Hello,

We make pool hoses, skimmers and fittings, and want to add the head of a suction-side automatic pool cleaner. Owners of small pools would couple it to our hose and let the pool's own pump drive it. We plan 60,000 a year.

Pools are 0.8 to 3 m deep, with vinyl, tile or concrete floors. Their pumps give 3.8 to 6.5 m³/h, at most 12, with up to 0.5 bar of suction at the head. Our regulator at the skimmer trims the flow. The hose is 10 m long. Its tapered push cuff (nominal 32 mm) takes a cone of 35 mm falling to 31 mm over 50 mm, and it must not wind itself up.

The head should wander over the floor at 2 m/min or more, climb walls, cross floor drains and get away from corners and ladders. Dropped in anyhow, it must settle the right way up. It should pick up sand, grit and leaf bits up to 6 mm. Dirt goes on to the pool's filter.

People will haul it off the floor by the hose with the pump running, so it must stay whole under 150 N along its hose end. It lives in chlorinated water and sun. Owners must be able to change whatever wears without tools.

For our carton, keep it within 550 by 450 mm and 350 mm high as it stands, and under 1.5 kg dry.

We have moulding, extrusion and assembly halls and a toolroom. Our suppliers cover machining, pressing, casting, springs, rubber, tube, plating, painting and electronics.

Regards,
Product manager, pool equipment

The designer's answer:

**What the water can do**

The pump is the only power source. At 6.5 m³/h, 1.81 litres a second pass through the head. In a bore of about 420 mm² that is 4.3 m/s, and stopping the stream is worth ρQv = 1000 × 0.00181 × 4.3 = 8 N. That must move the head, so it should weigh little under water and grip without sticking.

A turbine with geared wheels would steer well, but puts gears and bearings in sandy water. A hard flapper is simpler, yet has a pivot where grit and twigs lodge. I choose a soft tube with its waist pinched flat: suction around it opens it, the fast stream shuts it, and each closing jolts the head. At six beats a second, 2 m/min needs a step of 5.6 mm.

The jolt acts along the hose tube. The tube measures 435 mm from floor to tip, so upright it breaks the 350 mm limit. At 30 degrees to the floor the head grows to about 560 mm long, over the carton's 550. At 45 degrees it is 318 high and 494 long, and the jolt splits equally between lift and travel.

**The beating valve**

The diaphragm is TPE of 35 Shore A. Its waist is a slit about 32 by 3 mm, some 65 mm round inside, so it opens to 65²/4π = 336 mm². The inner pipe behind it must be nowhere narrower, or the stream would be fastest there. Its bore is 22.1 mm at the neck, 384 mm², and 418 mm² at the end. The dynamic pressure is then 14 kPa in the waist against 9 at the pipe's end. After losses I estimate 2 kPa left to shut the valve, still to be tested.

The chamber around the diaphragm feels the hose's suction through a 1.5 mm ring gap between inner and outer pipe, 122 mm² at the neck. An O-ring of 48 by 2.5 mm, squeezed by about a seventh, keeps pool water out.

I could make the body itself the chamber, but then the owner must fish the diaphragm out of a long tube. Instead chamber, diaphragm, inner pipe and a threaded nut form a cartridge that slides in through the foot and catches on two clips. Suction pushes it up against a shoulder in the body. A splined lock ring stops the nut shaking loose.

**Grip without becoming a suction cup**

A flexible TPU disc, 400 mm over its fins, spreads the suction. Its 36 fins bend singly, so a drain's edge lifts a few at a time. A hard plate would rock and lose its seal.

The disc's rim runs loosely in a groove of the TPU foot pad, so the head can turn on it. Eight slots in the sole, 7 mm high like the disc's rim and about 600 mm² in all, draw water from under the disc. At 5 mm they would stop the largest bits; at 7 they leave 6.3 mm even when suction draws the rim down onto the sole. Seven are 10 mm wide and the rear one 16, so that their height adds no area and takes no suction from the foot. For the same reason the disc's largest holes stand 76.5 mm out, where its slope is only 2.6 mm off the floor. On a smooth floor the disc lies flat and starves them, so four ports in the rear of the pad's neck add about 690 mm² from above the disc.

I estimate 3.7 kPa under the foot at 6.5 m³/h. Over a radius of 82 mm that gives π × 0.082² × 3700 = 78 N. With the square of the flow it falls to 27 N at 3.8 m³/h and rises to about 270 N at 12. Even 27 N, at a friction of 0.3, holds 8 N on a wall, against about 1 N of head weight in water.

**Landing on its foot**

The flooded head needs something light high up and something heavy low down. A hollow 69 mm ball displaces 172 cm³, weighs about 38 g and lifts 1.3 N, centred 194 mm above the floor. A foam block would do, but soaks and crumbles in time. A zinc ring of about 127 g sits in the foot, and 85 g of steel tube in a barrel behind the hose tube. With the head on its side, the ball's lift alone acts about 170 mm from the foot weight: 0.2 N m.

**The body, and what moulding asks of it**

At 60,000 a year nearly everything is injection moulded. The body is ASA, for sun. Front fin, rear fin and ballast barrel all lie about one plane, so the mould parts there, and the two side windows open with its halves. Slides form the long bore and the float's saddle. Chamber and hand nut are PP, because their internal threads strip off the core and the wall must swell by 3 to 4 per cent. I use no acetal, which chlorine cracks.

The zinc ring is die cast and powder coated. The ballast is sawn from 26.9 by 3 mm welded tube, plated, bedded in silicone and capped at both ends. The O-ring is bought.

**A hose that can untwist**

The ASA outer pipe carries the 35 to 31 mm cone. Its flange turns on an HDPE washer under the hand nut, and a 12 mm sleeve in the nut steadies it higher up. A ball race would turn more easily, but sand gets into it. At 0.5 bar, suction draws both the flange and the slack hose toward the head, and so loads the washer with at most 0.05 × π × 20.5² = 66 N. Friction is then about 66 × 0.019 × 0.2 = 0.25 N m. Whether a 10 m hose untwists against that needs a test.

If someone pulls 100 N sideways at the tip, the pipe sees 13.7 N m where it leaves the nut. With radii of 16.3 and 14.4 mm there, that is 10 MPa. Even doubled by the sharp step beside the journal, it stays under ASA's yield of about 45 MPa.

A PP deflector wheel, 254 mm across, spins on the hand nut. It reaches 70 mm past the disc on the hose side, so there it meets a wall or ladder before the disc does and rolls along it. Straight behind the head, the hose end still touches first.

**Assembly and service**

1. Weld the float shells by ultrasound and cement the float to the front fin.
2. Cement one cap in the barrel, bed in the ballast and close with the second cap.
3. Put the retaining ring on the diaphragm, plug in the inner pipe and feed both through the chamber.
4. Fit O-ring, cartridge nut and lock ring, then slide the cartridge in through the foot.
5. Add washer, outer pipe and hand nut, which clicks over two nibs on the body.
6. Push the foot weight into the pad, work the pad's lip over the foot plate, stretch on the disc and snap on the deflector.

There are no screws and no cables. Disc and pad peel off by hand. With the pad off, the clips can be squeezed and the cartridge pulled out.

**Check against the brief**

- Carton: met, 494 by 400 by 318 mm against 550 by 450 by 350.
- Mass: 1.12 kg estimated from the volumes against 1.5, to be confirmed on a scale.
- Hose cuff: met, 35 to 31 mm over 50 mm.
- 150 N pull: to be tested. The hand nut's two engaged thread turns see 150/214 = 0.7 MPa. The weak place is the soft pad, whose lip covers the foot plate by 3.8 mm; I estimate the plate draws back 2 mm. Before release, the bending of this lip and of the sole, which holds the disc by 4.8 mm, must be worked out for the slanting pull; if either slips, its overlap must grow. The lip is also open for 18 mm at the rear, so that the pad can be peeled off.
- Debris of 6 mm: not met yet, and to be tested once the pad and disc are changed. The ways into the foot let it through: the sole's slots leave 7 - 0.7 = 6.3 mm under the drawn-down rim, and the neck's ports narrow from 7 mm outside to 6.1 inside, which moulding tolerance can use up, so they must be made higher. But 82 mm out the disc is only 1.5 mm off the floor, and from 120 mm it lies flat, so there a 6 mm bit must lift the soft sheet by 4.5 to 6 mm, or it is pinned or pushed along. The disc's underside therefore needs radial channels over 6 mm high, which aren't in the model yet. They let in water, so the grip must then be worked out anew. Whole leaves stay behind.
- Speed of 2 m/min on vinyl, tile and concrete, wall climbing, drains, corners and ladders: to be tested. At 6.5 m³/h, friction holds 0.3 × 78 = 23 N against a jolt of 8 × cos 45° = 5.7 N along the floor, so the head steps only while the shut valve relaxes the grip. How far it relaxes must be worked out first; if too little, the foot needs more open area.
- Settling upright: to be tested. I estimate that the weight in water acts 11 mm behind the foot's axis, inside the sole's 46.5 mm.
- Pumps from 3.8 to 12 m³/h: to be tested. At 12 the grip may stall the head, so the regulator is a must. The 0.5 bar of suction is safe for the chamber, whose PP wall buckles at about 2 × 1300/0.84 × (3.2/48)³ = 0.9 MPa, against 0.05.
- Hose winding up: to be tested, against the swivel's estimated 0.25 N m.
- Depth of 3 m: to be tested. The float's weld and the ballast's caps must stay tight at 0.3 bar.
- Sun and chlorine: to be tested on the chosen grades.
- Wear parts without tools: provided for by hand-released joints; to be tried with owners.

design.py (build123d, millimetres) builds the pieces and their assembly, and ends with product, the parts list, where each made piece names the folder of its shop programs. Its other words: bodies: what moves as one, the first standing still; joins: how the copies of a body hold; joints: a tree, each at 0 in the pose drawn; order: each copy with the way it comes from, and how far; show: about six seconds of the product at work; limbs: a latch, tab or flap that bends as part of its piece; yearly: how many are made in a year; spec: the ratings, loads, sizes and flows of such a product. Part 1 of 2:

FILE: design.py
"""Head of a suction-side diaphragm pool cleaner, without its hoses and flow regulator.

Disc, foot pad and foot weight are drawn on the floor. All else is drawn on the leaning tube: z runs up the tube (a "station"),
x points to the float's side, y across.
"""
import functools
import math

from build123d import *


LEAN, TUBE_X, TUBE_Z = 45, -22, 2  # the tube's slope, and the point on its axis that stations count from
DISC_TURN, WHEEL_TURN = 37, -40
DRAFT, CORE_DRAFT = 1, 0.6
TUBE = Plane((TUBE_X, 0, TUBE_Z), x_dir=Vector(0, 0, 1).rotate(Axis.Y, -LEAN), z_dir=Vector(1, 0, 0).rotate(Axis.Y, -LEAN))
FLOOR = Plane(TUBE.location.inverse())
SIDE = Plane.ZX  # side view of the tube: (station, height)

# Moulded threads, shallow enough for the inside ones to strip off their cores
PITCH, THREAD_DEPTH, THREAD_BASE, THREAD_CREST, THREAD_PLAY = 3, 0.8, 1.9, 0.7, 0.15

# Finned disc
SHEET, DISC_BORE_R, DISC_RIM_Z = 3.2, 43.7, 7  # thickness, bore, and the rim's height, which clears 6 mm dirt even when drawn down on the sole
RING_R, RAMP_R, RAMP_Z, FLAT_R = 62, 82, 1.5, 120
FIN_PAIRS, FIN_T, FIN_DRAFT = 18, 3.6, 2.2
LONG_FIN = dict(root=152, heel=177, tip=(196, 24), tip_r=4)
SHORT_FIN = dict(root=154, heel=181, tip=(183, 13), tip_r=7.5)
VALLEY_R, SCALLOP_ROUND, SCALLOP_POINT = 155, 5, 5.5
SECTORS = 6
DISC_HOLES = [(76.5, 0, 10), (88, 0, 4), (100, 10, 5), (100, -10, 5), (120, 4.5, 5), (120, -4.5, 5), (140, 0, 5),
              (83, 30, 5), (107, 30, 5), (131, 30, 5)]  # radius, angle, diameter

# Foot pad
RIM = [(-63.5, 24), (-24, 60), (21, 60), (51, 34)]  # half outlines, front to rear
LIP = [(-52, 19), (-19, 48), (17, 48), (41, 29)]
LOOP = [(44, 35), (67, 21)]
RIM_Z, RIM_EDGE_Z, RIM_TOP_Z, RIM_ROUND, LOOP_TOP_Z = 25, 30.5, 33, 1.5, 31
LEDGE_Z = 22  # the rim's underside slopes down to the neck
LOOP_SLOT_X, LOOP_SLOT = 60, (4, 30)
LUG_X, LUG_W, LUG_T, LUG_Z = 11, 15, 2.8, 11.5
PAD_WALL, POCKETS, POCKET_W, POCKET_TOP, RIB_T = 2.4, 3, 3, 28.7, 2
REAR_RIB_END, REAR_RIB_T = (42, 36), 2.8
NECK_R, NECK_TOP_R = 48.8, 49.6
SOLE_R, SOLE_H, GROOVE_R, GROOVE_W, PAD_BORE_R = 48.5, 6.5, 43, 4.2, 40.2
WATER_SLOTS, SLOT_W, REAR_SLOT_W = 8, 10, 16  # as high as the disc's rim, 600 mm2 in all
PORT_Z, PORT_H, PORT_POST, PORT_ROUND = 14, 7, 6, 1.5  # four water ports in the neck, behind the lugs

# Body
PLATE_Z, PLATE_T, PLATE_REAR, FOOT_BLEND = 26, 3, 56, 3.5
TONGUE, HEEL_GAP = 4, 9  # the plate runs so far under the pad's lip, all round but behind the tube
SEAM, TUBE_R, FLARE, WALL = 239, 29.2, 1.8, 3
SHOULDER, SEAT_R, GUIDE_R, WIDE_END, CHANNEL = 236, 26, 26.4, 196, 26
NUT_THREAD, NUT_THREAD_L, NUT_THREAD_AT = 53, 13, 2.4
DETENTS, DETENT_AT_R, DETENT_R, DETENT_L = 36, 26.2, 1, 2.4  # two nibs on the body click into notches in the hand nut's mouth
BODY_TOP, NOSE_R, NOSE_BORE_R = 259.5, 24, 18.2
WINDOW_FROM, WINDOW_TO, WINDOW_LOW, WINDOW_HIGH, WINDOW_ROUND, SCOOP_ROUND = 55, 213, -10.5, 23, 8, 14
LINER = 2.5
GILLS = [[(138, 25), (133, 17), (124, 6.5)], [(126, 25), (120, 16), (110, 4.5)], [(113, 25), (107, 16), (97, 4.5)]]
SCOOP_END = [(106, 26), (98, 20), (93, 11), (92, 3), (99, -20)]
WINDOW_EDGE, FIN_BLEND = 1.2, [(88, 0.3), (102, 1.8), (150, 1.8), (162, 0.6)]  # station, radius
GILL_T, BLADE_T, WEB_T = 3, 3.2, 3.2
WING = [(160, 76, 21), (167, 56, 20), (167, 43, 21), (163.5, 31.5, 23), (156, 22, 26), (145.5, 14, 30.5), (132.5, 8.5, 33.5),
        (118, 5, 36), (102, 3.5, 40), (88, 4.5, 51), (76, 7, 63), (66, 9.5, 66.5), (56, 13, 64), (43, 18.5, 51),
        (29, 25, 24)]  # station, height, half width
GUSSET = [(192, 78, 19), (199, 24.5, 17.5)]
UPPER_FLANGE = [(196, -21, 20), (192, -44, 20), (180, -64, 20)]
LOWER_FLANGE = [(153, -64, 18), (98, -25, 18)]
FIN_EDGE = [(159, 69), (151, 57), (136, 47.5), (118, 41.5), (95, 36), (76, 32)]
FIN_BACK = [(76, 28), (208, 28), (196, 50), (192, 72)]
BARREL_AT, BARREL_R, BARREL_HALF = (166.5, -69.5), 16, 28
CLIP_AT, CATCH_W, BARB_L, BARB_H = 58, 8, 5, 1

# Float and ballast
FLOAT_AT, FLOAT_R, FLOAT_WALL, FLOAT_RING_R = (175, 96), 34.5, 2.4, 24
KEY_L, KEY_DEPTH, WELD_LIP, WELD_LIP_H, GLUE = 14, 2.5, 1.1, 2, 0.05
DIRECTOR_W, DIRECTOR_H = 0.7, 0.45  # the ridge on the lip that melts in welding
# Float, ballast and foot weight trim the flooded head to 1 N, which bears inside the sole
BALLAST_D, BALLAST_WALL, BALLAST_L = 26.9, 3, 48  # welded steel tube, cold sized to +-0.15 (EN 10305-3), so that it slides into the barrel
WEIGHT_R, WEIGHT_T, WEIGHT_H, WEIGHT_GRIP = 47, 5.6, 12.5, 0.5
WEIGHT_WEB_X, WEIGHT_ROUND, WEIGHT_KEY_H, WEIGHT_KEY_PLAY = -23, 0.8, 4, 0.3
CAP_R, CAP_H, CAP_WALL = 14.4, 3.7, 2

# Cartridge
MOUTH, MOUTH_R, THROAT_END, BELLY = 42, 17.5, 55, 72
CHAMBER_TOP, CHAMBER_R, CHAMBER_WALL, BAND_AT, BAND_H = 231, 24, 3.2, 211, 0.5
COLLAR, COLLAR_T, COLLAR_PLAY, GATE_FLAT, OVERTRAVEL = 75, 2.5, 0.2, 0.5, 1
CLIP_W, CLIP_T, CLIP_END, CLIP_END_T, PULL_HOOK = 12, 3.2, 24, 2.2, 2.5
GLAND_AT, GLAND_W, BEAD_R, O_RING = 221.4, 3.6, 25.7, (48, 2.5)
MARK_AT, MARK, MARK_PITCH, MARK_FLOOR = 201, (3, 5), 25, 19
CARTRIDGE_THREAD, CARTRIDGE_THREAD_L, CARTRIDGE_THREAD_AT = 43, 12, 2.4
NUT_FLANGE_T, NUT_HOLE_R = 2.5, 15.4
SPLINES, KEYS = 36, 12  # flutes of the chamber, and of the nut: it is tightened on until they line up, 10 degrees at most
SPLINE_R, SPLINE_DEPTH, SPLINE_L, SPLINE_PLAY = 1.4, 0.9, 4, 0.2
CATCHES, CATCH_ANGLE, CATCH_DEPTH, CATCH_H = 3, 18, 0.6, 1.4  # of the lock ring, under the nut's head
INLET, OUTLET, SKIN = 39, 189, 2  # diaphragm
WAIST = [(58, 13.5, 13.5, 2), (72, 14, 12, 2), (88, 15, 8.5, 2.2), (104, 15.6, 4.5, 2.6), (118, 15.8, 2, 3), (130, 15.8, 1.5, 3),
         (142, 15.6, 3.5, 2.8), (153, 14.8, 8, 2.3), (163, 13.5, 11.8, 2), (171, 12.8, 12.8, 2)]  # station, half width, half height, fullness
STIFFENERS, STIFFENER_PITCH, STIFFENER_R, CUFF_R = 5, 5.5, 16, 17
LIP_TIP, LIP_HALF_W, BEATS_A_SECOND = 133, 12, 6
LIP_ENDS = {"inlet": (63, WAIST[0][2], 7.5), "outlet": (168, WAIST[-1][2], 14)}  # root's station and half height, swing to full bore
RING_AT, RING_H, RING_BORE_R, RING_T = 180.5, 5, 16, 1.3
RING_GRIP, PIPE_BARB, PIPE_STOP_T = 0.1, 0.3, 1.2  # the ring squeezes the cuff by a tenth, and by a fifth while the barb passes
# The inner pipe is nowhere narrower than the diaphragm's open waist, so the stream is fastest in the waist and pulls it shut
PIPE_FROM, PIPE_NECK, PIPE_TO, PIPE_NECK_R, PIPE_WALL, PIPE_DRAFT = 174, 375, 428, 12.15, 1.1, 0.52
PIN_R, PIN_L, PIN_T, NIB_AT, RING_GAP = 17.2, 9, 1.6, 372, 1.5

# Swivel
WASHER_T, FLANGE_R, FLANGE_T, END_PLAY, TAIL = 2, 23.8, 3, 0.5, 253
OUTER_R, CONE_FROM, TIP, CONE_R, TIP_R = 16.3, 381, 432, 17.5, 15.5  # cone for the tapered push cuff of a 32 (1 1/4 inch) sectional cleaner hose
JOURNAL_L, SLEEVE_T = 12, 1.8  # the pipe's upper bearing, a sleeve inside the hand nut
NUT_H, NUT_WAIST_Z, NUT_WAIST_R, NUT_HEAD_R = 57, 30, 27.2, 24.6
FLUTES, FLUTE_R, FLUTE_DEPTH, FLUTE_L, FLUTE_TILT = 8, 8, 1.5, 6, 12
NUT_GROOVE_R, NUT_GROOVE_W, NUT_WINDOW, NUT_WINDOW_Z = 23.5, 3.5, (8, 6), 38

# Deflector wheel
WHEEL_AT, WHEEL_R, WHEEL_RIM, INNER_RING_R, INNER_RIM = 284.5, 125, (4.4, 6.4), 62.5, (4.2, 5.2)
HUB_R, HUB_BORE_R, HUB_TOP, HUB_BEAD_R, HUB_BEAD_T, HOOK_R, HOOK_H = 27.5, 24.9, 10, 31.5, 2.6, 24, 3
NOTCHES, NOTCH_W, NOTCH_H = 6, 8, 9
SPOKES, SPOKE_T = 5, 4.2
SPOKE = [(26, 11), (33, 7), (38, 4.6), (88, 4.6), (97, 8.5), (WHEEL_R, 4.6)]  # radius, width

FLANGE_AT = BODY_TOP + WASHER_T
HUB_FOOT = SEAM + NUT_WAIST_Z - WHEEL_AT
NUT_FROM = CHAMBER_TOP - CARTRIDGE_THREAD_L
NUT_TOP = SHOULDER - OVERTRAVEL
LOCK_AT = GLAND_AT + GLAND_W
PIN_TOP = NUT_TOP - NUT_FLANGE_T
WEIGHT_Z, WEIGHT_SEAT_R = PLATE_Z - WEIGHT_H, WEIGHT_R - WEIGHT_GRIP
LUG_FRONT = LUG_X - LUG_W / 2
PORTS_FROM, WEIGHT_ARCH = LUG_FRONT + LUG_T + 1, PORT_Z + PORT_H - WEIGHT_Z
FLANK = THREAD_BASE - (THREAD_BASE - THREAD_CREST) * (THREAD_DEPTH + THREAD_PLAY) / (2 * THREAD_DEPTH)  # from ridge to ridge of a tight thread


def slope(degrees):
    return math.tan(math.radians(degrees))


def tube_r(station):
    return TUBE_R + (SEAM - station) * slope(FLARE)


def guide_r(station):
    """The body's narrow bore, which guides the cartridge."""
    return GUIDE_R + (SHOULDER - station) * slope(CORE_DRAFT)


def chamber_r(station):
    return CHAMBER_R - max(NUT_FROM - station, 0) * slope(CORE_DRAFT)


def pipe_r(station):
    """The outside of the inner pipe, which widens both ways from where its cores meet."""
    return PIPE_NECK_R + abs(station - PIPE_NECK) * slope(PIPE_DRAFT)


def outline(points, plane=Plane.XY, round_by=0):
    with BuildSketch(plane) as sketch:
        with BuildLine():
            Polyline(*points, close=True)
        make_face()
        if round_by:
            fillet(sketch.vertices(), round_by)
    return sketch.sketch


def lathe(points, origin=0):
    """A half section from (radius, station) points, for a piece whose origin lies at that station; a third number rounds that corner."""
    with BuildSketch(Plane.XZ) as section:
        add(outline([(r, z - origin) for r, z, *_ in points]))
        for r, z, radius in (point for point in points if len(point) == 3):
            fillet(section.vertices().sort_by_distance((r, z - origin, 0))[0], radius)
    return section.sketch


def both_sides(half):
    return [*half, *((x, -y) for x, y in reversed(half) if y)]


def thread(major, start, turns, inside=False):
    """The ridge of a right-hand thread, turn by turn; its middle starts on +x at that height."""
    way = -1 if inside else 1
    root = major / 2 + (THREAD_PLAY if inside else -THREAD_DEPTH)
    crest, sunk, wide = root + way * THREAD_DEPTH, root - way * THREAD_DEPTH / 2, THREAD_BASE + (THREAD_BASE - THREAD_CREST) / 2
    with BuildPart() as turn:
        sweep(lathe([(sunk, -wide / 2), (crest, -THREAD_CREST / 2), (crest, THREAD_CREST / 2), (sunk, wide / 2)]), Edge.make_helix(PITCH, PITCH, root), is_frenet=True)
    return [Pos(Z=start + k * PITCH) * turn.part for k in range(turns)]


def blade(rows, thick=BLADE_T, sections=2):
    """Sections of a drafted, round-edged rib that stands out to both sides along (station, height, half width) rows."""
    edge = Edge.make_spline([Vector(height, half, station) for station, height, half in rows])
    faces = []
    for k in range(sections):
        at, way = edge @ (k / (sections - 1)), edge % (k / (sections - 1))
        tip = thick / 2 - at.Y * slope(CORE_DRAFT)
        end = at.Y - tip
        with BuildSketch(Plane((at.X, 0, at.Z), x_dir=(0, 1, 0), z_dir=(way.X, 0, way.Z))) as section:
            with BuildLine():
                for side in (1, -1):
                    Polyline((-side * end, side * tip), (0, side * thick / 2), (side * end, side * tip))
                    ThreePointArc((side * end, side * tip), (side * at.Y, 0), (side * end, -side * tip))
            make_face()
        faces.append(section.sketch.face())
    return faces


def window_outline(grow=0.0, to=WINDOW_TO, splay=0.0):
    low, high = WINDOW_LOW - grow, WINDOW_HIGH + grow
    with BuildSketch(SIDE) as sketch:
        Polygon((WINDOW_FROM - grow, low), (to, low - splay), (to, high + splay), (WINDOW_FROM - grow, high), align=None)
        fillet(sketch.vertices().sort_by(Axis.X)[:2], SCOOP_ROUND + grow)
        fillet(sketch.vertices().sort_by(Axis.X)[-2:], WINDOW_ROUND)
    return sketch.sketch


@functools.cache
def body_bore(less=0.0):
    """The room in the body: a wide cone, narrowed along both windows and at the O-ring's seat."""
    start, lead_in, spigot_r, plate = -20, WINDOW_TO + 2, NUT_THREAD / 2 - THREAD_DEPTH - WALL, BODY_TOP - WALL
    with BuildPart() as liners:
        extrude(window_outline(LINER + less, SEAM, (SEAM - WINDOW_FROM) * slope(CORE_DRAFT)), 50, both=True)
        channel = both_sides([(0, CHANNEL / 2 - less), (SEAM, CHANNEL / 2 - less - SEAM * slope(CORE_DRAFT))])
        extrude(outline([(y, z) for z, y in channel], Plane.YZ), 50, both=True, mode=Mode.SUBTRACT)
    with BuildPart() as bore:
        revolve(lathe([(0, start), (tube_r(start) - WALL - less, start), (tube_r(WIDE_END) - WALL - less, WIDE_END), (0, WIDE_END + 20)]), Axis.Z)
        add(liners.part, mode=Mode.SUBTRACT)
        revolve(lathe([(0, start), (guide_r(start) - less, start), (guide_r(lead_in) - less, lead_in), (SEAT_R + 0.2 - less, lead_in + 3), (SEAT_R - less, SHOULDER),
                       (spigot_r, SHOULDER), (spigot_r - 0.2, SEAM + NUT_THREAD_L - 1), (NOSE_R - WALL, plate), (0, plate)]), Axis.Z)
    return bore.part


@functools.cache
def window_cutter():
    """One side's long window, less the floor of the scoop."""
    reach = 42
    with BuildPart() as scoop_floor:
        with BuildSketch(SIDE):
            with BuildLine():
                end = Spline(*SCOOP_END)
                Polyline(end @ 1, (0, SCOOP_END[-1][1]), (0, SCOOP_END[0][1]), end @ 0)
            make_face()
        extrude(amount=reach, dir=(0, 1, 0))
        revolve(lathe([(0, 0), (guide_r(0) + LINER, 0), (guide_r(SEAM) + LINER, SEAM), (0, SEAM)]), Axis.Z, mode=Mode.INTERSECT)
    with BuildPart() as cutter:
        extrude(window_outline(), reach, taper=-DRAFT)
        add(scoop_floor.part, mode=Mode.SUBTRACT)
    return cutter.part


def catch_hole():  # for a clip's barb
    with BuildPart() as hole:
        with BuildSketch(SIDE):
            with Locations((CLIP_AT + BARB_L / 2 + guide_r(CLIP_AT) * slope(CORE_DRAFT), 0)):
                Rectangle(BARB_L, CATCH_W)
        extrude(amount=guide_r(CLIP_AT) + LINER + 1, taper=-CORE_DRAFT)
    return hole.part


def foot_blend():
    """The cove between the tube and its foot plate, which runs out toward the rear."""
    with BuildPart() as cove:
        for rise, spread in ((-0.2, 1.5), (0, 0.85), (0.25, 0.4), (0.6, 0.1), (1.1, -0.1)):
            z = PLATE_Z + PLATE_T + rise * FOOT_BLEND
            station = (z - TUBE_Z) / math.sin(math.radians(LEAN))
            r, middle = tube_r(station), TUBE_X + (z - TUBE_Z) / slope(LEAN)
            front, rear = (middle + way * r * math.cos(math.radians(FLARE)) / math.sin(math.radians(LEAN + way * FLARE)) for way in (-1, 1))
            front, rear = front - spread * FOOT_BLEND, rear - WALL / 2
            with BuildSketch(Plane.XY.offset(z)):
                with Locations(((front + rear) / 2, 0)):
                    Ellipse((rear - front) / 2, r + spread * FOOT_BLEND)
        loft()
    return FLOOR * cove.part


def fin_blend():
    """The coves between the front fin and the tube."""
    with BuildPart() as cove:
        for station, r in FIN_BLEND:
            half, top = WEB_T / 2 - 0.1, tube_r(station) + r - 0.3
            with BuildSketch(Plane.XY.offset(station)):
                with BuildLine():
                    for side in (1, -1):
                        RadiusArc((top, side * half), (top - r - 0.3, side * (half + r)), -1.5 * side * r)
                    Line((top, half), (top, -half))
                    Line((top - r - 0.3, half + r), (top - r - 0.3, -half - r))
                make_face()
        loft(ruled=True)
    return cove.part


def lip_opening():
    """Half of the outline that the pad's lip leaves free, front to rear."""
    return [*LIP, (PLATE_REAR - TONGUE, LIP[0][1] + 2)]


def foot_plate(play=0.0):
    """The body's foot plate, whose edge is the tongue under the pad's lip. It is crowned and roofed for draft."""
    half = lip_opening()
    crown, wide = half[0][1] * slope(DRAFT), LIP[1][1] + TONGUE + 1
    ridge = PLATE_Z + PLATE_T + play
    eaves = ridge - wide * slope(CORE_DRAFT)
    with BuildPart() as plate:
        with BuildSketch(Plane.XY.offset(PLATE_Z)):
            add(outline(both_sides([(half[0][0] - crown, 0), *half, (half[-1][0] + crown, 0)])))
            offset(amount=TONGUE + play, kind=Kind.INTERSECTION)
        extrude(amount=PLATE_T + 1, dir=(0, 0, 1))
        extrude(outline([(-wide, 0), (wide, 0), (wide, eaves), (0, ridge), (-wide, eaves)], Plane.YZ), 80, both=True, mode=Mode.INTERSECT)
    return plate.part


def detent_nibs():
    """They hold the hand nut as it was tightened."""
    with BuildPart() as nibs:
        with BuildSketch(Plane.XY.offset(SEAM)):
            SlotCenterToCenter(2 * DETENT_AT_R, 2 * DETENT_R, rotation=90)
        extrude(amount=DETENT_L)
        chamfer(nibs.edges().group_by(Axis.Z)[-1], DETENT_R / 2)
    return nibs.part


def barrel_plane():
    return Plane((BARREL_AT[1], 0, BARREL_AT[0]), x_dir=(0, 0, 1), z_dir=(0, 1, 0))


def make_body():
    float_centre = (FLOAT_AT[1], 0, FLOAT_AT[0])
    with BuildPart() as front_fin:
        with BuildSketch(SIDE):
            with BuildLine():
                Spline(*FIN_EDGE)
                Polyline(FIN_EDGE[-1], *FIN_BACK, FIN_EDGE[0])
            make_face()
        extrude(amount=WEB_T / 2, both=True)
        fillet(front_fin.edges().filter_by(GeomType.BSPLINE), 1.2)
        loft(blade(GUSSET), ruled=True)
        loft(blade(WING, sections=25))
        with Locations(float_centre):
            Sphere(FLOAT_R + GLUE, mode=Mode.SUBTRACT)
        with BuildSketch(SIDE):  # key for the float
            with Locations((FLOAT_AT[0], FLOAT_AT[1] - FLOAT_R + KEY_DEPTH - GLUE)):
                Rectangle(KEY_L, 2 * KEY_DEPTH, align=(Align.CENTER, Align.MAX))
        extrude(amount=WEB_T / 2, both=True)

    bore_r, end_r = BALLAST_D / 2 + 0.15, BARREL_R - BARREL_HALF * slope(CORE_DRAFT)
    seat = BARREL_HALF - CAP_H
    with BuildPart() as barrel:
        revolve(lathe([(0, -BARREL_HALF), (end_r, -BARREL_HALF), (BARREL_R, 0), (end_r, BARREL_HALF), (0, BARREL_HALF)]), Axis.Z)
        fillet(barrel.faces().filter_by(Axis.Z).edges(), 1.2)
    half_bore = [(bore_r + seat * slope(CORE_DRAFT), seat), (CAP_R + 0.02, seat), (CAP_R + 2 * GLUE, BARREL_HALF), (0, BARREL_HALF)]
    with BuildPart() as barrel_bore:
        revolve(lathe([*((r, -z) for r, z in reversed(half_bore)), (bore_r, 0), *half_bore]), Axis.Z)

    with BuildPart() as body:
        root, thread_end, foot = NUT_THREAD / 2 - THREAD_DEPTH, SEAM + NUT_THREAD_L, -15
        revolve(lathe([(0, foot), (tube_r(foot), foot), (TUBE_R, SEAM - 0.4), (TUBE_R - 0.4, SEAM), (root, SEAM), (root, thread_end),
                       (NOSE_R, thread_end + 5), (NOSE_R, BODY_TOP), (0, BODY_TOP)]), Axis.Z)
        add([window_cutter(), window_cutter().mirror(Plane.XZ)], mode=Mode.SUBTRACT)
        skin = body.faces().sort_by(SortBy.AREA)[-1]
        fillet([e for e in skin.edges() if WINDOW_FROM - 2 < e.center().Z < WINDOW_TO + 2 and abs(e.center().Y) > 1], WINDOW_EDGE)
        for gill in GILLS:
            loft(blade([(station, height, math.sqrt(tube_r(station) ** 2 - height ** 2) - 1) for station, height in gill], GILL_T, 7))
        add([catch_hole(), catch_hole().mirror(Plane.XZ)], mode=Mode.SUBTRACT)
        add(thread(NUT_THREAD, SEAM + NUT_THREAD_AT, 3))
        add(detent_nibs())
        split(bisect_by=FLOOR.offset(PLATE_Z + 1))
        add(FLOOR * foot_plate())
        add(foot_blend())
        add(fin_blend())
        add(front_fin.part)

        # Rear fin and ballast barrel
        with BuildSketch(SIDE):
            with BuildLine():
                edge = Spline(*(row[:2] for row in UPPER_FLANGE))
                Polyline(edge @ 1, BARREL_AT, *(row[:2] for row in LOWER_FLANGE), edge @ 0)
            make_face()
        extrude(amount=WEB_T / 2 - 0.3, both=True)
        loft(blade(UPPER_FLANGE, BLADE_T - 0.4, 5))
        loft(blade(LOWER_FLANGE, BLADE_T - 0.4), ruled=True)
        add(barrel_plane() * barrel.part)
        add(barrel_plane() * barrel_bore.part, mode=Mode.SUBTRACT)

        add(body_bore(), mode=Mode.SUBTRACT)
        revolve(lathe([(0, BODY_TOP - WALL), (NOSE_BORE_R, BODY_TOP - WALL), (NOSE_BORE_R, BODY_TOP - 0.5), (NOSE_BORE_R + 0.5, BODY_TOP), (0, BODY_TOP)]), Axis.Z, mode=Mode.SUBTRACT)
    return body.part


def float_seam(grow, z=0):
    """The edge of the float's hollow at the seam, which is flattened behind the keyway, grown outward."""
    with BuildSketch(Plane.XY.offset(z)) as seam:
        Circle(FLOAT_R - FLOAT_WALL + grow)
        split(bisect_by=Plane.YZ.offset(KEY_DEPTH + FLOAT_WALL - FLOAT_R - grow))
    return seam.sketch


def seam_ring(inner, outer, height, lean):
    """A ring all round the seam from z = 0, whose sides lean in toward its top."""
    with BuildPart() as ring:
        loft([float_seam(outer), float_seam(outer - lean, height)], ruled=True)
        loft([float_seam(inner), float_seam(inner + lean, height)], ruled=True, mode=Mode.SUBTRACT)
    return ring.part


def float_shell(lip):
    """Half a ball on z = 0, with an unbroken lip or its rebate, and half of the keyway toward -x."""
    ring = math.degrees(math.acos(FLOAT_RING_R / FLOAT_R))
    on_ball = lambda r, angle: Vector(r, 0).rotate(Axis.Z, angle)
    with BuildPart() as room:
        Sphere(FLOAT_R - FLOAT_WALL)
        split(bisect_by=Plane((KEY_DEPTH + FLOAT_WALL - FLOAT_R, 0, 0), z_dir=(1, 0, -slope(DRAFT))))
    with BuildPart() as shell:
        with BuildSketch(Plane.XZ):
            with BuildLine():
                RadiusArc((FLOAT_R, 0), on_ball(FLOAT_R, ring - 1.5), -FLOAT_R)
                ThreePointArc(on_ball(FLOAT_R, ring - 1.5), on_ball(FLOAT_R + 0.3, ring), on_ball(FLOAT_R, ring + 1.5))
                RadiusArc(on_ball(FLOAT_R, ring + 1.5), (0, FLOAT_R), -FLOAT_R)
                Polyline((0, FLOAT_R), (0, 0), (FLOAT_R, 0))
            make_face()
        revolve(axis=Axis.Z)
        add(room.part, mode=Mode.SUBTRACT)
        if lip:
            add(seam_ring(0.05, WELD_LIP, -WELD_LIP_H, 0.05))
        else:
            loft([float_seam(WELD_LIP + GLUE), float_seam(WELD_LIP, WELD_LIP_H + GLUE)], ruled=True, mode=Mode.SUBTRACT)
        with Locations((-FLOAT_R, 0)):
            Box(2 * KEY_DEPTH, KEY_L + 2 * GLUE, WEB_T + 2 * GLUE, mode=Mode.SUBTRACT)
    return shell.part


def make_float_shell_with_lip():
    with BuildPart() as shell:
        add(float_shell(True))
        with Locations((0, 0, -WELD_LIP_H)):
            add(seam_ring((WELD_LIP - DIRECTOR_W) / 2, (WELD_LIP + DIRECTOR_W) / 2, -DIRECTOR_H, DIRECTOR_W / 2 - 0.05))
    return shell.part


def make_float_shell_with_rebate():
    return float_shell(False)


def make_ballast():
    with BuildPart() as ballast:
        Cylinder(BALLAST_D / 2, BALLAST_L)
        Hole(BALLAST_D / 2 - BALLAST_WALL)
    return ballast.part


def make_foot_weight():  # the pad's throat stretches over it, and the foot plate shuts it in
    """A ring with a web across its front. Its rear is arched over the pad's ports."""
    bore, top = WEIGHT_R - WEIGHT_T, WEIGHT_H - WEIGHT_ARCH
    with BuildPart() as weight:
        revolve(lathe([(0, WEIGHT_ARCH), (bore, WEIGHT_ARCH, WEIGHT_ROUND), (bore + WEIGHT_ARCH * slope(2 * DRAFT), 0, WEIGHT_ROUND), (WEIGHT_R - WEIGHT_ARCH * slope(DRAFT), 0, WEIGHT_ROUND),
                       (WEIGHT_R, WEIGHT_ARCH), (WEIGHT_R - top * slope(DRAFT), WEIGHT_H, WEIGHT_ROUND), (0, WEIGHT_H)]), Axis.Z)
        with BuildSketch(Plane.XY.offset(WEIGHT_ARCH)) as opening:
            Circle(PAD_BORE_R)
            split(bisect_by=Plane.YZ.offset(WEIGHT_WEB_X))
            fillet(opening.vertices().group_by(Axis.X)[0], WEIGHT_T)
        extrude(amount=top, taper=-2 * DRAFT, mode=Mode.SUBTRACT)
        fillet(weight.faces().sort_by(Axis.Z)[-1].inner_wires()[0].edges(), WEIGHT_ROUND)
        with BuildSketch(Plane.XZ) as arch:
            Polygon((LUG_FRONT - WEIGHT_ARCH * slope(2 * DRAFT), 0), (2 * WEIGHT_R, 0), (2 * WEIGHT_R, WEIGHT_ARCH), (LUG_FRONT, WEIGHT_ARCH), align=None)
            fillet(arch.vertices().sort_by_distance((LUG_FRONT, WEIGHT_ARCH, 0))[0], WEIGHT_ROUND)
        extrude(amount=WEIGHT_R, both=True, mode=Mode.SUBTRACT)
    return weight.part


def make_ballast_cap():
    skirt_r = BALLAST_D / 2 - 1
    with BuildPart() as cap:
        revolve(lathe([(skirt_r, 0), (CAP_R - 0.4, 0), (CAP_R - 0.09, 0.4), (CAP_R, CAP_H), (0, CAP_H), (0, CAP_H - CAP_WALL), (skirt_r - 0.1, CAP_H - CAP_WALL, 0.8)]), Axis.Z)
    return cap.part


def rim_pockets():
    """They core the rim out from below, between ribs that keep the groove from gaping."""
    corners = both_sides(RIM)
    with BuildPart() as pockets:
        with BuildSketch(Plane.XY.offset(LEDGE_Z)):
            for start, end in zip(corners, corners[1:] + corners[:1]):
                side = Vector(end) - Vector(start)
                if min(start[0], end[0]) < RIM[-1][0]:
                    middle = (Vector(start) + Vector(end)) / 2 + side.normalized().rotate(Axis.Z, -90) * (PAD_WALL + POCKET_W / 2)
                    pitch = (side.length - 2 * PAD_WALL) / POCKETS
                    with Locations(Location(middle, math.degrees(math.atan2(side.Y, side.X)))):
                        with GridLocations(pitch, 0, POCKETS, 1):
                            RectangleRounded(pitch - RIB_T, POCKET_W, 1)
        extrude(amount=POCKET_TOP - LEDGE_Z, taper=DRAFT)
    return pockets.part


def water_slots():
    """Straight channels between the sole's feet, the widest at the rear."""
    with BuildPart() as slots:
        for k in range(WATER_SLOTS):
            half = (SLOT_W if k else REAR_SLOT_W) / 2
            splay = 2 * DISC_RIM_Z * slope(2 * DRAFT)
            plane = Plane.YZ.rotated((0, 0, k * 360 / WATER_SLOTS)).offset(PAD_BORE_R - 5)
            section = outline([(-half - splay, -DISC_RIM_Z), (half + splay, -DISC_RIM_Z), (half, DISC_RIM_Z), (-half, DISC_RIM_Z)], plane, 1.2)
            extrude(section, SOLE_R - PAD_BORE_R + 6, dir=plane.z_dir)
    return slots.part


def neck_ports(start=NECK_TOP_R):
    """They feed the mouth from above the disc, which suction draws flat on the floor. Posts stand at both rear ribs and in the middle."""
    posts, grow = [0, REAR_RIB_END[1], NECK_TOP_R + PORT_POST], 2 * (start - NECK_TOP_R) * slope(CORE_DRAFT)
    with BuildPart() as ports:
        with BuildSketch(Plane.YZ.offset(start)):
            for inner, outer in zip(posts, posts[1:]):
                with Locations((0, PORT_Z + PORT_H / 2)):
                    with GridLocations(inner + outer, 0, 2, 1):
                        RectangleRounded(outer - inner - PORT_POST + grow, PORT_H + grow, PORT_ROUND + grow / 2)
        extrude(amount=PORTS_FROM - start, taper=CORE_DRAFT)
    return ports.part


def weight_keys():
    """The foot weight goes home only with its arch over them, and so over the ports."""
    front = LUG_FRONT + WEIGHT_KEY_PLAY
    with BuildPart() as keys:
        with BuildSketch(Plane.XY.offset(WEIGHT_Z)):
            with Locations((front, 0)):
                with GridLocations(0, 2 * WEIGHT_R - WEIGHT_T, 1, 2):
                    RectangleRounded(LUG_T, WEIGHT_T, WEIGHT_ROUND, align=(Align.MIN, Align.CENTER))
        extrude(amount=WEIGHT_KEY_H, taper=3 * DRAFT)
    return keys.part


def make_foot_pad():
    groove_top, side_y = SOLE_H + GROOVE_W, RIM[1][1] - 0.2
    with BuildPart() as rim:
        extrude(outline(both_sides(RIM), Plane.XY.offset(RIM_Z), 4), RIM_EDGE_Z - RIM_Z, dir=(0, 0, 1))
        for edge_z, inner_z in ((RIM_EDGE_Z, RIM_TOP_Z), (RIM_Z, LEDGE_Z)):
            loft([outline(both_sides(RIM), Plane.XY.offset(edge_z), 4), outline(both_sides(LIP), Plane.XY.offset(inner_z), 2)], ruled=True)
        fillet([e for e in rim.edges().filter_by(Plane.XY) if LEDGE_Z + 1 < e.center().Z < RIM_TOP_Z - 1], RIM_ROUND)
        add(rim_pockets(), mode=Mode.SUBTRACT)
    with BuildPart() as loop:
        extrude(outline(both_sides(LOOP), Plane.XY.offset(RIM_Z), 3), LOOP_TOP_Z - RIM_Z, dir=(0, 0, 1))
        fillet(loop.edges().group_by(Axis.Z)[-1], 1)
        sill = [(LOOP[0][0], LOOP[0][1] - TONGUE), (PLATE_REAR, LOOP[1][1] + 2)]  # under the plate's heel
        extrude(outline(both_sides(sill), Plane.XY.offset(RIM_Z), 2), RIM_Z - LEDGE_Z - 1, dir=(0, 0, -1))

    # The lug and the rear rib of one side brace the rim against the neck
    front, rear, (rib_x, rib_y) = LUG_FRONT, LUG_X + LUG_W / 2, REAR_RIB_END
    with BuildPart() as braces:
        with BuildSketch(Plane.XY.offset(RIM_Z + RIM_ROUND)):
            add(outline([(front, WEIGHT_SEAT_R), (front + LUG_T, WEIGHT_SEAT_R), (front + LUG_T, side_y - LUG_T), (rear, side_y - LUG_T), (rear, side_y), (front, side_y)], round_by=0.8))
            with Locations((rib_x, rib_y)):
                RectangleRounded(LUG_W, REAR_RIB_T, 0.8, align=(Align.MAX, Align.CENTER))
        extrude(amount=LUG_Z - RIM_Z - RIM_ROUND, taper=DRAFT)

    with BuildPart() as pad:
        add(rim.part)
        add(loop.part)
        revolve(lathe([(0, 0), (SOLE_R - 2, 0), (SOLE_R, 2), (SOLE_R, SOLE_H - 0.2), (GROOVE_R, SOLE_H), (GROOVE_R, groove_top), (NECK_R, groove_top + 0.2),
                       (NECK_TOP_R, RIM_Z + 0.5), (0, RIM_Z + 0.5)]), Axis.Z)
        add(braces.part)
        add(braces.part.mirror(Plane.XZ))

        # Groove of the foot plate, the lip's opening, and the throat with the seat of the foot weight
        add(foot_plate(0.1), mode=Mode.SUBTRACT)
        with BuildSketch(Plane.XY.offset(PLATE_Z)):
            *sides, (heel_x, heel_y) = lip_opening()
            add(outline(both_sides([*sides, (heel_x, heel_y), (heel_x, heel_y - TONGUE), (PLATE_REAR + 0.4, HEEL_GAP)])))
            offset(amount=0.2, kind=Kind.INTERSECTION)
        extrude(amount=RIM_TOP_Z, mode=Mode.SUBTRACT)
        revolve(lathe([(0, 0), (PAD_BORE_R + 1, 0), (PAD_BORE_R, 1), (PAD_BORE_R + 0.2, WEIGHT_Z), (WEIGHT_SEAT_R - 0.1, WEIGHT_Z, 0.5),
                       (WEIGHT_SEAT_R + 0.1, PLATE_Z - 0.6), (WEIGHT_SEAT_R + 0.6, PLATE_Z), (0, PLATE_Z)]), Axis.Z, mode=Mode.SUBTRACT)
        with BuildSketch(Plane.XY.offset(RIM_Z)):
            with Locations((LOOP_SLOT_X, 0)):
                RectangleRounded(*LOOP_SLOT, 1.5)
        extrude(amount=RIM_TOP_Z - RIM_Z, taper=-DRAFT, mode=Mode.SUBTRACT)
        add(water_slots(), mode=Mode.SUBTRACT)
        add(neck_ports(), mode=Mode.SUBTRACT)
        add(weight_keys())
    return pad.part


def fin_wedge():
    """The drafted slab from which each fin is cut."""
    top = LONG_FIN["tip"][1] + LONG_FIN["tip_r"] + 1
    thin = FIN_T / 2 - top * slope(FIN_DRAFT)
    with BuildPart() as wedge:
        extrude(outline([(-FIN_T / 2, 0), (FIN_T / 2, 0), (thin, top), (-thin, top)], Plane.YZ), 210, dir=(1, 0, 0))
    return wedge.part


def disc_fin(root, heel, tip, tip_r):
    def touch(point, side):
        reach = Vector(point) - Vector(tip)
        return Vector(tip) + reach.normalized().rotate(Axis.Z, side * math.degrees(math.acos(tip_r / reach.length))) * tip_r

    start, end = (root, SHEET - 1), (heel - 1.5, 0.5)
    with BuildPart() as fin:
        with BuildSketch(Plane.XZ):
            with BuildLine():
                Polyline(touch(start, -1), start, (root, end[1]), end, touch(end, 1))
                ThreePointArc(touch(end, 1), (tip[0] + tip_r, tip[1]), touch(start, -1))
            make_face()
        extrude(amount=FIN_T, both=True)
        add(fin_wedge(), mode=Mode.INTERSECT)
    return fin.part


def make_finned_disc():
    step = 90 / FIN_PAIRS
    radii = [SHORT_FIN["heel"] + SCALLOP_POINT, VALLEY_R, LONG_FIN["heel"] + SCALLOP_POINT, VALLEY_R] * FIN_PAIRS
    edge = [Vector(r, 0).rotate(Axis.Z, k * step) for k, r in enumerate(radii)]
    rim_top, beyond = DISC_RIM_Z + SHEET, max(radii) + 5
    with BuildPart() as disc:
        revolve(lathe([(DISC_BORE_R, DISC_RIM_Z + 0.5), (DISC_BORE_R + 0.5, DISC_RIM_Z), (SOLE_R + 5, DISC_RIM_Z), (RAMP_R, RAMP_Z), (FLAT_R, 0), (beyond, 0),
                       (beyond, SHEET), (FLAT_R, SHEET), (RAMP_R, RAMP_Z + SHEET), (RING_R + 0.8, rim_top - 1.2), (RING_R, rim_top),
                       (DISC_BORE_R + 0.5, rim_top), (DISC_BORE_R, rim_top - 0.5)]), Axis.Z)
        extrude(outline(edge, Plane.XY.offset(-1), SCALLOP_ROUND), rim_top + 2, dir=(0, 0, 1), mode=Mode.INTERSECT)
        with PolarLocations(0, FIN_PAIRS):
            add(disc_fin(**SHORT_FIN))
        with PolarLocations(0, FIN_PAIRS, 2 * step):
            add(disc_fin(**LONG_FIN))
        with BuildSketch():
            for radius, angle, diameter in DISC_HOLES:
                with PolarLocations(radius, SECTORS, angle):
                    Circle(diameter / 2)
        extrude(amount=rim_top, mode=Mode.SUBTRACT)
    return disc.part


def splines(count, top, length, play=0.0):
    """Round flutes down the rim of the chamber and the nut's head; less the play, the keys that lie in them."""
    with BuildPart() as flutes:
        with Locations((0, 0, top)):
            with PolarLocations(CHAMBER_R + SPLINE_R - SPLINE_DEPTH, count, 180 / KEYS):
                Cone(SPLINE_R - play - length * slope(CORE_DRAFT), SPLINE_R - play, length - play, align=(Align.CENTER, Align.CENTER, Align.MAX))
    return flutes.part


def chamber_bore():
    inner = CARTRIDGE_THREAD / 2 + THREAD_PLAY
    return [(MOUTH_R + 0.7, MOUTH), (MOUTH_R, MOUTH + 1), (MOUTH_R + 0.15, THROAT_END), (MOUTH_R + 1.4, THROAT_END + 2), (chamber_r(BELLY) - CHAMBER_WALL, BELLY),
            (CHAMBER_R - CHAMBER_WALL, NUT_FROM - 1.5), (inner, NUT_FROM - 0.5), (inner + 0.18, CHAMBER_TOP - 0.3), (inner + 0.4, CHAMBER_TOP)]


def clip_inside(station):
    """The flat inner face of a clip."""
    root, end = guide_r(COLLAR) - COLLAR_PLAY - CLIP_T, guide_r(CLIP_END) - COLLAR_PLAY - CLIP_END_T
    return root + (end - root) * (COLLAR - station) / (COLLAR - CLIP_END)


def clip():
    """It lies along the body's bore and covers the hole that its barb catches in. Its end stands out under the foot plate, with a hook to pull by."""
    root, hook, barb = COLLAR + 1, CLIP_END + PULL_HOOK, guide_r(CLIP_AT) + BARB_H
    face = lambda station: guide_r(station) - COLLAR_PLAY
    with BuildPart() as arm:
        revolve(lathe([(0, CLIP_END), (face(hook) + PULL_HOOK, CLIP_END, 0.8), (face(hook) + PULL_HOOK, hook - 0.2, 0.5), (face(hook), hook), (face(root), root), (0, root)]), Axis.Z)
        extrude(outline([(clip_inside(root), root), (barb + 5, root), (barb + 5, CLIP_END), (clip_inside(CLIP_END), CLIP_END)], Plane.YZ), CLIP_W, both=True, mode=Mode.INTERSECT)
        extrude(outline([(-CLIP_W / 2, root), (CLIP_W / 2, root), (CLIP_W / 2 - 0.6, CLIP_END), (0.6 - CLIP_W / 2, CLIP_END)], Plane.XZ), 40, both=True, mode=Mode.INTERSECT)
        sunk = face(CLIP_AT) - 0.5
        extrude(outline([(sunk, CLIP_AT + BARB_L + 0.5), (barb, CLIP_AT + 0.8), (barb, CLIP_AT), (sunk, CLIP_AT)], Plane.YZ), CATCH_W / 2 - 0.3, both=True)
    return arm.part


def make_chamber():
    with BuildPart() as collar:  # fills the body's bore: it shuts the foot off from the windows, and centres and keys the cartridge
        add(body_bore(COLLAR_PLAY))
        revolve(lathe([(0, COLLAR), (tube_r(COLLAR), COLLAR), (tube_r(COLLAR), COLLAR + COLLAR_T - 0.8), (CHAMBER_R - 4, COLLAR + COLLAR_T + 0.5), (0, COLLAR + COLLAR_T + 0.5)]), Axis.Z, mode=Mode.INTERSECT)
        flat = tube_r(COLLAR) - WALL - COLLAR_PLAY - GATE_FLAT  # keeps the gate's stub off the body
        extrude(outline(both_sides([(flat, 0), (flat - CHANNEL / 2 * slope(DRAFT), CHANNEL / 2), (flat + WALL, CHANNEL / 2)])), SEAM, dir=(0, 0, 1), mode=Mode.SUBTRACT)
    with BuildPart() as chamber:
        band = CHAMBER_R + BAND_H
        revolve(lathe([(0, MOUTH), (MOUTH_R + WALL - 0.3, MOUTH), (MOUTH_R + WALL, THROAT_END - 2), (chamber_r(BELLY), BELLY), (chamber_r(BAND_AT), BAND_AT), (band, BAND_AT + 0.3),
                       (band, GLAND_AT - 2), (BEAD_R, GLAND_AT - 1.2), (BEAD_R, GLAND_AT), (CHAMBER_R + 0.02, GLAND_AT, 0.4),
                       (CHAMBER_R - 0.08, CHAMBER_TOP - 0.3), (CHAMBER_R - 0.3, CHAMBER_TOP), (0, CHAMBER_TOP)], MOUTH), Axis.Z)
        add(splines(SPLINES, CHAMBER_TOP - MOUTH, SPLINE_L), mode=Mode.SUBTRACT)
        with Locations((0, 0, -MOUTH)):
            add(collar.part)
            add(clip())
            add(clip().mirror(Plane.XZ))
        revolve(lathe([(0, MOUTH), *chamber_bore(), (0, CHAMBER_TOP)], MOUTH), Axis.Z, mode=Mode.SUBTRACT)
        add(thread(CARTRIDGE_THREAD, NUT_FROM - MOUTH + CARTRIDGE_THREAD_AT + FLANK, 2, inside=True))
        for side in (Plane.XZ, Plane.XZ.rotated((0, 0, 180))):
            with BuildSketch(side.offset(MARK_FLOOR)):
                with Locations((0, MARK_AT - MOUTH)):
                    with GridLocations(MARK_PITCH, 0, 2, 1):
                        Rectangle(*MARK)
            extrude(amount=CHAMBER_R - MARK_FLOOR, taper=-DRAFT, mode=Mode.SUBTRACT)
    return chamber.part


def waist_sections(grow):
    """Ovals along the diaphragm, flat toward the float."""
    faces = []
    for station, half_w, half_h, full in WAIST:
        bend = lambda v: math.copysign(abs(v) ** (2 / full), v)
        turns = [math.pi * (k + 0.5) / 10 for k in range(20)]
        points = [Vector((half_h + grow) * bend(math.cos(t)), (half_w + grow) * bend(math.sin(t)), station - INLET) for t in turns]
        faces.append(Face(Wire([Edge.make_spline(points, periodic=True, parameters=list(range(21)))])))
    return faces


def diaphragm_ends():
    """The bores of the inlet and of the cuff that grips the inner pipe."""
    first, last, grip = WAIST[0], WAIST[-1], pipe_r(RING_AT) - RING_GRIP
    recess = grip + RING_GRIP + PIPE_BARB + 0.05
    inlet = [(0, INLET), (first[1] + 2.5, INLET), (first[1] + 0.5, MOUTH + 1), (first[1] + 0.25, first[0] + 1), (0, first[0] + 1)]
    cuff = [(0, last[0] - 1), (last[1] + 0.2, last[0] - 1), (last[1] + 0.2, PIPE_FROM - 0.5), (recess, PIPE_FROM - 0.5), (recess, PIPE_FROM + 5), (grip, PIPE_FROM + 5.2),
            (grip, OUTLET - 1), (grip + 0.5, OUTLET), (0, OUTLET)]
    return lathe(inlet, INLET), lathe(cuff, INLET)


@functools.cache
def diaphragm_outside():
    neck, rib, groove, first, last = MOUTH_R - 0.6, MOUTH_R + 0.35, RING_BORE_R + RING_GRIP, WAIST[0][0], WAIST[-1][0]
    seals = [point for z in range(MOUTH + 2, THROAT_END - 3, 3) for point in ((neck, z), (rib, z + 0.7), (rib, z + 1.3), (neck, z + 2))]
    with BuildPart() as stiffeners:
        with BuildSketch(Plane.XY.offset(WAIST[5][0] + 4 - INLET)):
            with GridLocations(0, STIFFENER_PITCH, 1, STIFFENERS):
                Rectangle(2 * CUFF_R, SKIN)
        extrude(amount=last - WAIST[5][0] - 4)
        revolve(lathe([(0, WAIST[5][0] + 4), (3, WAIST[5][0] + 4), (STIFFENER_R, WAIST[7][0] + 3), (STIFFENER_R, last), (0, last)], INLET), Axis.Z, mode=Mode.INTERSECT)
    with BuildPart() as diaphragm:
        loft(waist_sections(SKIN))
        add(stiffeners.part)
        revolve(lathe([(0, INLET), (MOUTH_R + 1.5, INLET), (MOUTH_R + 2.7, INLET + 1.5), (MOUTH_R + 2.7, MOUTH), (neck, MOUTH), *seals, (neck, THROAT_END),
                       (MOUTH_R + 0.9, THROAT_END + 1.5), (neck - 0.5, first + 3), (0, first + 3)], INLET), Axis.Z)
        revolve(lathe([(0, last - 2), (STIFFENER_R - 0.5, last - 2), (CUFF_R, last + 1), (CUFF_R, RING_AT), (groove, RING_AT), (groove, RING_AT + RING_H),
                       (CUFF_R - 0.3, RING_AT + RING_H), (CUFF_R - 0.3, OUTLET - 1), (CUFF_R - 0.7, OUTLET), (0, OUTLET)], INLET), Axis.Z)
    return diaphragm.part


def make_diaphragm():
    with BuildPart() as diaphragm:
        add(diaphragm_outside())
        for end in diaphragm_ends():
            revolve(end, Axis.Z, mode=Mode.SUBTRACT)
        loft(waist_sections(0), mode=Mode.SUBTRACT)
    return diaphragm.part


def make_retaining_ring():
    inner, outer = RING_BORE_R, RING_BORE_R + RING_T
    with BuildPart() as ring:
        revolve(lathe([(inner + 0.3, 0), (outer - 0.05, 0), (outer, RING_H / 2), (outer - 0.05, RING_H), (inner + 0.3, RING_H), (inner + 0.04, RING_H - 0.4),
                       (inner, RING_H / 2), (inner + 0.04, 0.4)]), Axis.Z)
    return ring.part


def make_inner_pipe():
    barb, stop = PIPE_FROM + 5, OUTLET + PIPE_STOP_T  # the cuff butts on the stop, which takes the thrust of the shut diaphragm
    with BuildPart() as pipe:
        revolve(lathe([(0, PIPE_FROM), (pipe_r(PIPE_FROM) - 0.3, PIPE_FROM), (pipe_r(barb) + PIPE_BARB, barb - 0.5), (pipe_r(barb) + PIPE_BARB, barb), (pipe_r(barb), barb),
                       (pipe_r(OUTLET), OUTLET), (CUFF_R - 0.4, OUTLET), (CUFF_R - 0.4, stop), (pipe_r(stop), stop + 0.4, 0.5),
                       (PIPE_NECK_R, PIPE_NECK), (pipe_r(PIPE_TO), PIPE_TO), (0, PIPE_TO)], PIPE_FROM), Axis.Z)

        # Pins that bear on the cartridge nut, and nibs that keep the ring gap even
        for top, radius in ((PIN_TOP, PIN_R), (NIB_AT, pipe_r(NIB_AT) + RING_GAP - 0.3)):
            root = pipe_r(top) - 0.5
            with BuildPart(mode=Mode.PRIVATE) as pin:
                extrude(lathe([(root, top - PIN_L - 2), (radius, top - PIN_L + 3), (radius, top - 0.5), (radius - 0.5, top), (root, top)], PIPE_FROM), PIN_T / 2, both=True)
            with PolarLocations(0, 4):
                add(pin.part)
        revolve(inner_pipe_bore(), Axis.Z, mode=Mode.SUBTRACT)
    return pipe.part


def inner_pipe_bore():
    return lathe([(0, PIPE_FROM), *((pipe_r(z) - PIPE_WALL, z) for z in (PIPE_FROM, PIPE_NECK, PIPE_TO)), (0, PIPE_TO)], PIPE_FROM)


def make_cartridge_nut():
    root, head, neck, catch_top = CARTRIDGE_THREAD / 2 - THREAD_DEPTH, CHAMBER_R - 0.05, CHAMBER_R - SPLINE_DEPTH - 0.1, CHAMBER_TOP + CATCH_H
    with BuildPart() as nut:
        revolve(lathe([(PIN_R + 1.3, NUT_FROM), (PIN_R + 0.75, NUT_FROM + 1), (PIN_R + 0.5, PIN_TOP, 0.7), (NUT_HOLE_R, PIN_TOP), (NUT_HOLE_R + 0.1, NUT_TOP), (head - 0.6, NUT_TOP),
                       (head - 0.03, NUT_TOP - 1), (head, catch_top), (neck, catch_top), (neck, CHAMBER_TOP), (root, CHAMBER_TOP, 0.6), (root, NUT_FROM + 0.6), (root - 0.6, NUT_FROM)], NUT_FROM), Axis.Z)
        add(thread(CARTRIDGE_THREAD, CARTRIDGE_THREAD_AT, 3))
        add(splines(KEYS, NUT_TOP - NUT_FROM, SPLINE_L), mode=Mode.SUBTRACT)
    return nut.part

def make_lock_ring():  # splined to both nut and chamber, so that the nut can't shake loose; it snaps under the nut's head, and closes the O-ring's groove
    bore, top, rim = CHAMBER_R + SPLINE_PLAY, NUT_TOP - LOCK_AT, CHAMBER_TOP - LOCK_AT
    tip, catch_top, back = CHAMBER_R - 0.05 - CATCH_DEPTH, rim + CATCH_H - 0.1, BEAD_R - 0.6
    with BuildPart() as keys:
        add(splines(KEYS, top, top - rim + SPLINE_L, SPLINE_PLAY))
        Cylinder(back, 2 * top, mode=Mode.INTERSECT)
    with BuildPart() as catch:
        revolve(lathe([(back, rim), (bore - 0.2, rim), (tip, catch_top - 0.3), (tip, catch_top), (back, catch_top)]), Axis.Z, CATCH_ANGLE)
    with BuildPart() as ring:
        revolve(lathe([(bore + 0.4, 0), (BEAD_R, 0), (BEAD_R - 0.1, top - 0.5), (back + 0.1, top), (bore + 0.05, top), (bore, catch_top), (bore + 0.08, 0.4)]), Axis.Z)
        add(keys.part)
        with PolarLocations(0, CATCHES, 360 / KEYS - CATCH_ANGLE / 2):
            add(catch.part)
    return ring.part


def make_o_ring():  # drawn round, but squeezed by a seventh, and greased with silicone
    with BuildPart() as ring:
        Torus((O_RING[0] + O_RING[1]) / 2, O_RING[1] / 2)
    return ring.part


def make_thrust_washer():  # wide face down, with a sleeve in the body's nose
    bore, sleeve, rim = OUTER_R + 0.25, NOSE_BORE_R - 0.1, FLANGE_R - 0.3
    with BuildPart() as washer:
        revolve(lathe([(bore, -WALL), (sleeve - 0.4, -WALL), (sleeve - 0.03, 0.5 - WALL), (sleeve, 0, 0.5), (rim, 0), (rim - 0.05, WASHER_T - 0.6), (rim - 3, WASHER_T),
                       (bore + 0.6, WASHER_T), (bore + 0.05, WASHER_T - 0.5)]), Axis.Z)
    return washer.part


def outer_pipe_bore():
    return lathe([(0, TAIL), (pipe_r(TAIL) + RING_GAP + 0.4, TAIL), *((pipe_r(z) + RING_GAP, z) for z in (TAIL + 1, PIPE_NECK, TIP)), (0, TIP)], TAIL)


def make_outer_pipe():
    flange_top, journal = FLANGE_AT + FLANGE_T, SEAM + NUT_H - 0.5
    with BuildPart() as pipe:
        revolve(lathe([(0, TAIL), (OUTER_R - 0.4, TAIL), (OUTER_R, TAIL + 1), (OUTER_R, FLANGE_AT), (FLANGE_R, FLANGE_AT), (FLANGE_R, flange_top - 0.6),
                       (OUTER_R, flange_top), (OUTER_R, journal - JOURNAL_L - 2), (CONE_R, journal - JOURNAL_L), (CONE_R, journal - 0.5), (OUTER_R, journal),  # flange and journal
                       (OUTER_R - 0.4, CONE_FROM), (CONE_R, CONE_FROM + 0.8), (TIP_R, TIP - 0.8), (TIP_R - 0.5, TIP), (0, TIP)], TAIL), Axis.Z)
        revolve(outer_pipe_bore(), Axis.Z, mode=Mode.SUBTRACT)
    return pipe.part


def hand_nut_bore():
    root, shoulder, neck = NUT_THREAD / 2 + THREAD_PLAY, FLANGE_AT + FLANGE_T + END_PLAY - 0.4 - SEAM, NUT_HEAD_R - WALL
    bearing, roof, sleeve_end = CONE_R + 0.2, NUT_H - WALL, NUT_H - JOURNAL_L
    return [(root + 0.6, 0), (root + 0.2, 0.6), (root - 0.08, NUT_THREAD_L), (FLANGE_R + 0.7, NUT_THREAD_L + 6), (FLANGE_R + 0.6, shoulder), (neck, shoulder),
            (neck - 0.25, roof - 0.5), (neck - 0.7, roof), (bearing + SLEEVE_T + 0.6, roof), (bearing + SLEEVE_T + 0.15, roof - 0.5), (bearing + SLEEVE_T, sleeve_end),
            (bearing + 0.6, sleeve_end), (bearing + 0.12, sleeve_end + 0.6), (bearing, NUT_H)]


def make_hand_nut():
    bore, ledge = hand_nut_bore(), NUT_WAIST_Z + NUT_GROOVE_W
    with BuildPart() as nut:
        with BuildSketch(Plane.XZ):
            with BuildLine():
                Polyline((TUBE_R, NUT_THREAD_L - 1), (TUBE_R, 0.4), (TUBE_R - 0.4, 0), *bore, (NUT_HEAD_R - 2, NUT_H), (NUT_HEAD_R - 0.8, NUT_H - 2), (NUT_HEAD_R, NUT_H - 7),
                         (NUT_HEAD_R, ledge), (NUT_GROOVE_R, ledge), (NUT_GROOVE_R, NUT_WAIST_Z), (NUT_WAIST_R - 0.4, NUT_WAIST_Z), (NUT_WAIST_R - 0.4, NUT_WAIST_Z - 2), (NUT_WAIST_R, NUT_WAIST_Z - 2))
                TangentArc((TUBE_R, NUT_THREAD_L - 1), (NUT_WAIST_R, NUT_WAIST_Z - 2), tangent=(0, 1))
            make_face()
        revolve(axis=Axis.Z)
        with PolarLocations(DETENT_AT_R, DETENTS):
            Cone(DETENT_R + 0.2, DETENT_R + 0.1, DETENT_L + 0.4, align=(Align.CENTER, Align.CENTER, Align.MIN), mode=Mode.SUBTRACT)
        add(thread(NUT_THREAD, NUT_THREAD_AT + PITCH - FLANK, 2, inside=True))

        # Finger flutes, and windows in the neck
        with BuildPart(mode=Mode.PRIVATE) as flute:
            with Locations(Location((NUT_WAIST_R - FLUTE_DEPTH + FLUTE_R, 0, NUT_WAIST_Z), (0, -FLUTE_TILT, 0))):
                Cylinder(FLUTE_R, 2 * (FLUTE_L + FLUTE_R))
            fillet(flute.faces().sort_by(Axis.Z)[0].edges(), FLUTE_R - 1)
            split(bisect_by=Plane.XY.offset(NUT_WAIST_Z - 2), keep=Keep.BOTTOM)
        with PolarLocations(0, FLUTES, 180 / FLUTES):
            add(flute.part, mode=Mode.SUBTRACT)
        for quarter in range(4):
            with BuildSketch(Plane.YZ.rotated((0, 0, 90 * quarter)).offset(CONE_R - 1.5)):
                with Locations((0, NUT_WINDOW_Z)):
                    with GridLocations(2 * NUT_WINDOW[0] + 1, 0, 2, 1):
                        Rectangle(*NUT_WINDOW)
            extrude(amount=10, taper=-DRAFT, mode=Mode.SUBTRACT)
    return nut.part


def hub_bore():
    return [(HUB_BORE_R + 0.2, HUB_FOOT), (HOOK_R, HUB_FOOT + HOOK_H - 0.9), (HOOK_R, HUB_FOOT + HOOK_H - 0.3), (HUB_BORE_R, HUB_FOOT + HOOK_H + 0.2), (HUB_BORE_R + 0.3, HUB_TOP)]


def hub_notches():
    """They part the hub's foot into snap fingers."""
    with BuildPart() as notches:
        with BuildSketch(Plane.XY.offset(HUB_FOOT + NOTCH_H)):
            with PolarLocations(HUB_BORE_R, NOTCHES, 180 / NOTCHES):
                Rectangle(10, NOTCH_W)
        extrude(amount=-NOTCH_H, taper=-3)
    return notches.part


def make_deflector_wheel():
    with BuildPart() as spoke:
        for radius, width in SPOKE:
            with BuildSketch(Plane.YZ.offset(radius)):
                SlotOverall(width, SPOKE_T)
        loft(ruled=True)
    with BuildPart() as wheel:
        revolve(lathe([*hub_bore(), (HUB_R - 0.5, HUB_TOP), (HUB_R, HUB_TOP - 0.6), (HUB_R + 0.2, HUB_BEAD_T / 2, 0.8), (HUB_BEAD_R - 0.1, HUB_BEAD_T / 2, 0.9), (HUB_BEAD_R, 0),
                       (HUB_BEAD_R - 0.1, -HUB_BEAD_T / 2, 0.9), (HUB_R, -HUB_BEAD_T / 2, 0.8), (HUB_R - 1, HUB_FOOT)]), Axis.Z)
        with BuildSketch(Plane.XZ.rotated((0, 0, 180 / SPOKES))):
            for radius, (wide, high) in ((WHEEL_R, WHEEL_RIM), (INNER_RING_R, INNER_RIM)):
                with Locations((radius, 0)):
                    SlotOverall(high, wide, rotation=90)
        revolve(axis=Axis.Z)
        with PolarLocations(0, SPOKES):
            add(spoke.part)
        add(hub_notches(), mode=Mode.SUBTRACT)
    return wheel.part


def on_tube(station, height=0):
    return TUBE.location * Pos(height, 0, station)


def spot(station, height=0):
    return list(on_tube(station, height).position)


if __name__ == "__main__":
    cap = make_ballast_cap()
    assembly = Compound(children=[
        Rot(Z=DISC_TURN) * make_finned_disc(),  # Finned disc-1
        Location() * make_foot_pad(),  # Foot pad-1
        Pos(Z=WEIGHT_Z) * make_foot_weight(),  # Foot weight-1
        on_tube(0) * make_body(),  # Body-1
        on_tube(*FLOAT_AT) * Rot(X=90) * make_float_shell_with_lip(),  # Float shell with lip-1
        on_tube(*FLOAT_AT) * Rot(X=-90) * make_float_shell_with_rebate(),  # Float shell with rebate-1
        on_tube(*BARREL_AT) * Rot(X=90) * make_ballast(),  # Ballast-1
        *[on_tube(*BARREL_AT) * Rot(X=turn) * Pos(Z=BARREL_HALF - CAP_H) * cap for turn in (90, -90)],  # Ballast cap
        on_tube(MOUTH) * make_chamber(),  # Chamber-1
        on_tube(INLET) * make_diaphragm(),  # Diaphragm-1
        on_tube(RING_AT) * make_retaining_ring(),  # Retaining ring-1
        on_tube(PIPE_FROM) * make_inner_pipe(),  # Inner pipe-1
        on_tube(GLAND_AT + GLAND_W / 2) * make_o_ring(),  # O-ring-1
        on_tube(LOCK_AT) * make_lock_ring(),  # Lock ring-1
        on_tube(NUT_FROM) * make_cartridge_nut(),  # Cartridge nut-1
        on_tube(BODY_TOP) * make_thrust_washer(),  # Thrust washer-1
        on_tube(TAIL) * make_outer_pipe(),  # Outer pipe-1
        on_tube(SEAM) * make_hand_nut(),  # Hand nut-1
        on_tube(WHEEL_AT) * Rot(Z=WHEEL_TURN) * make_deflector_wheel(),  # Deflector wheel-1
    ])

LIGHT, DARK, WHITE = "#2ba6e0 plastic", "#272c82 plastic", "white plastic"
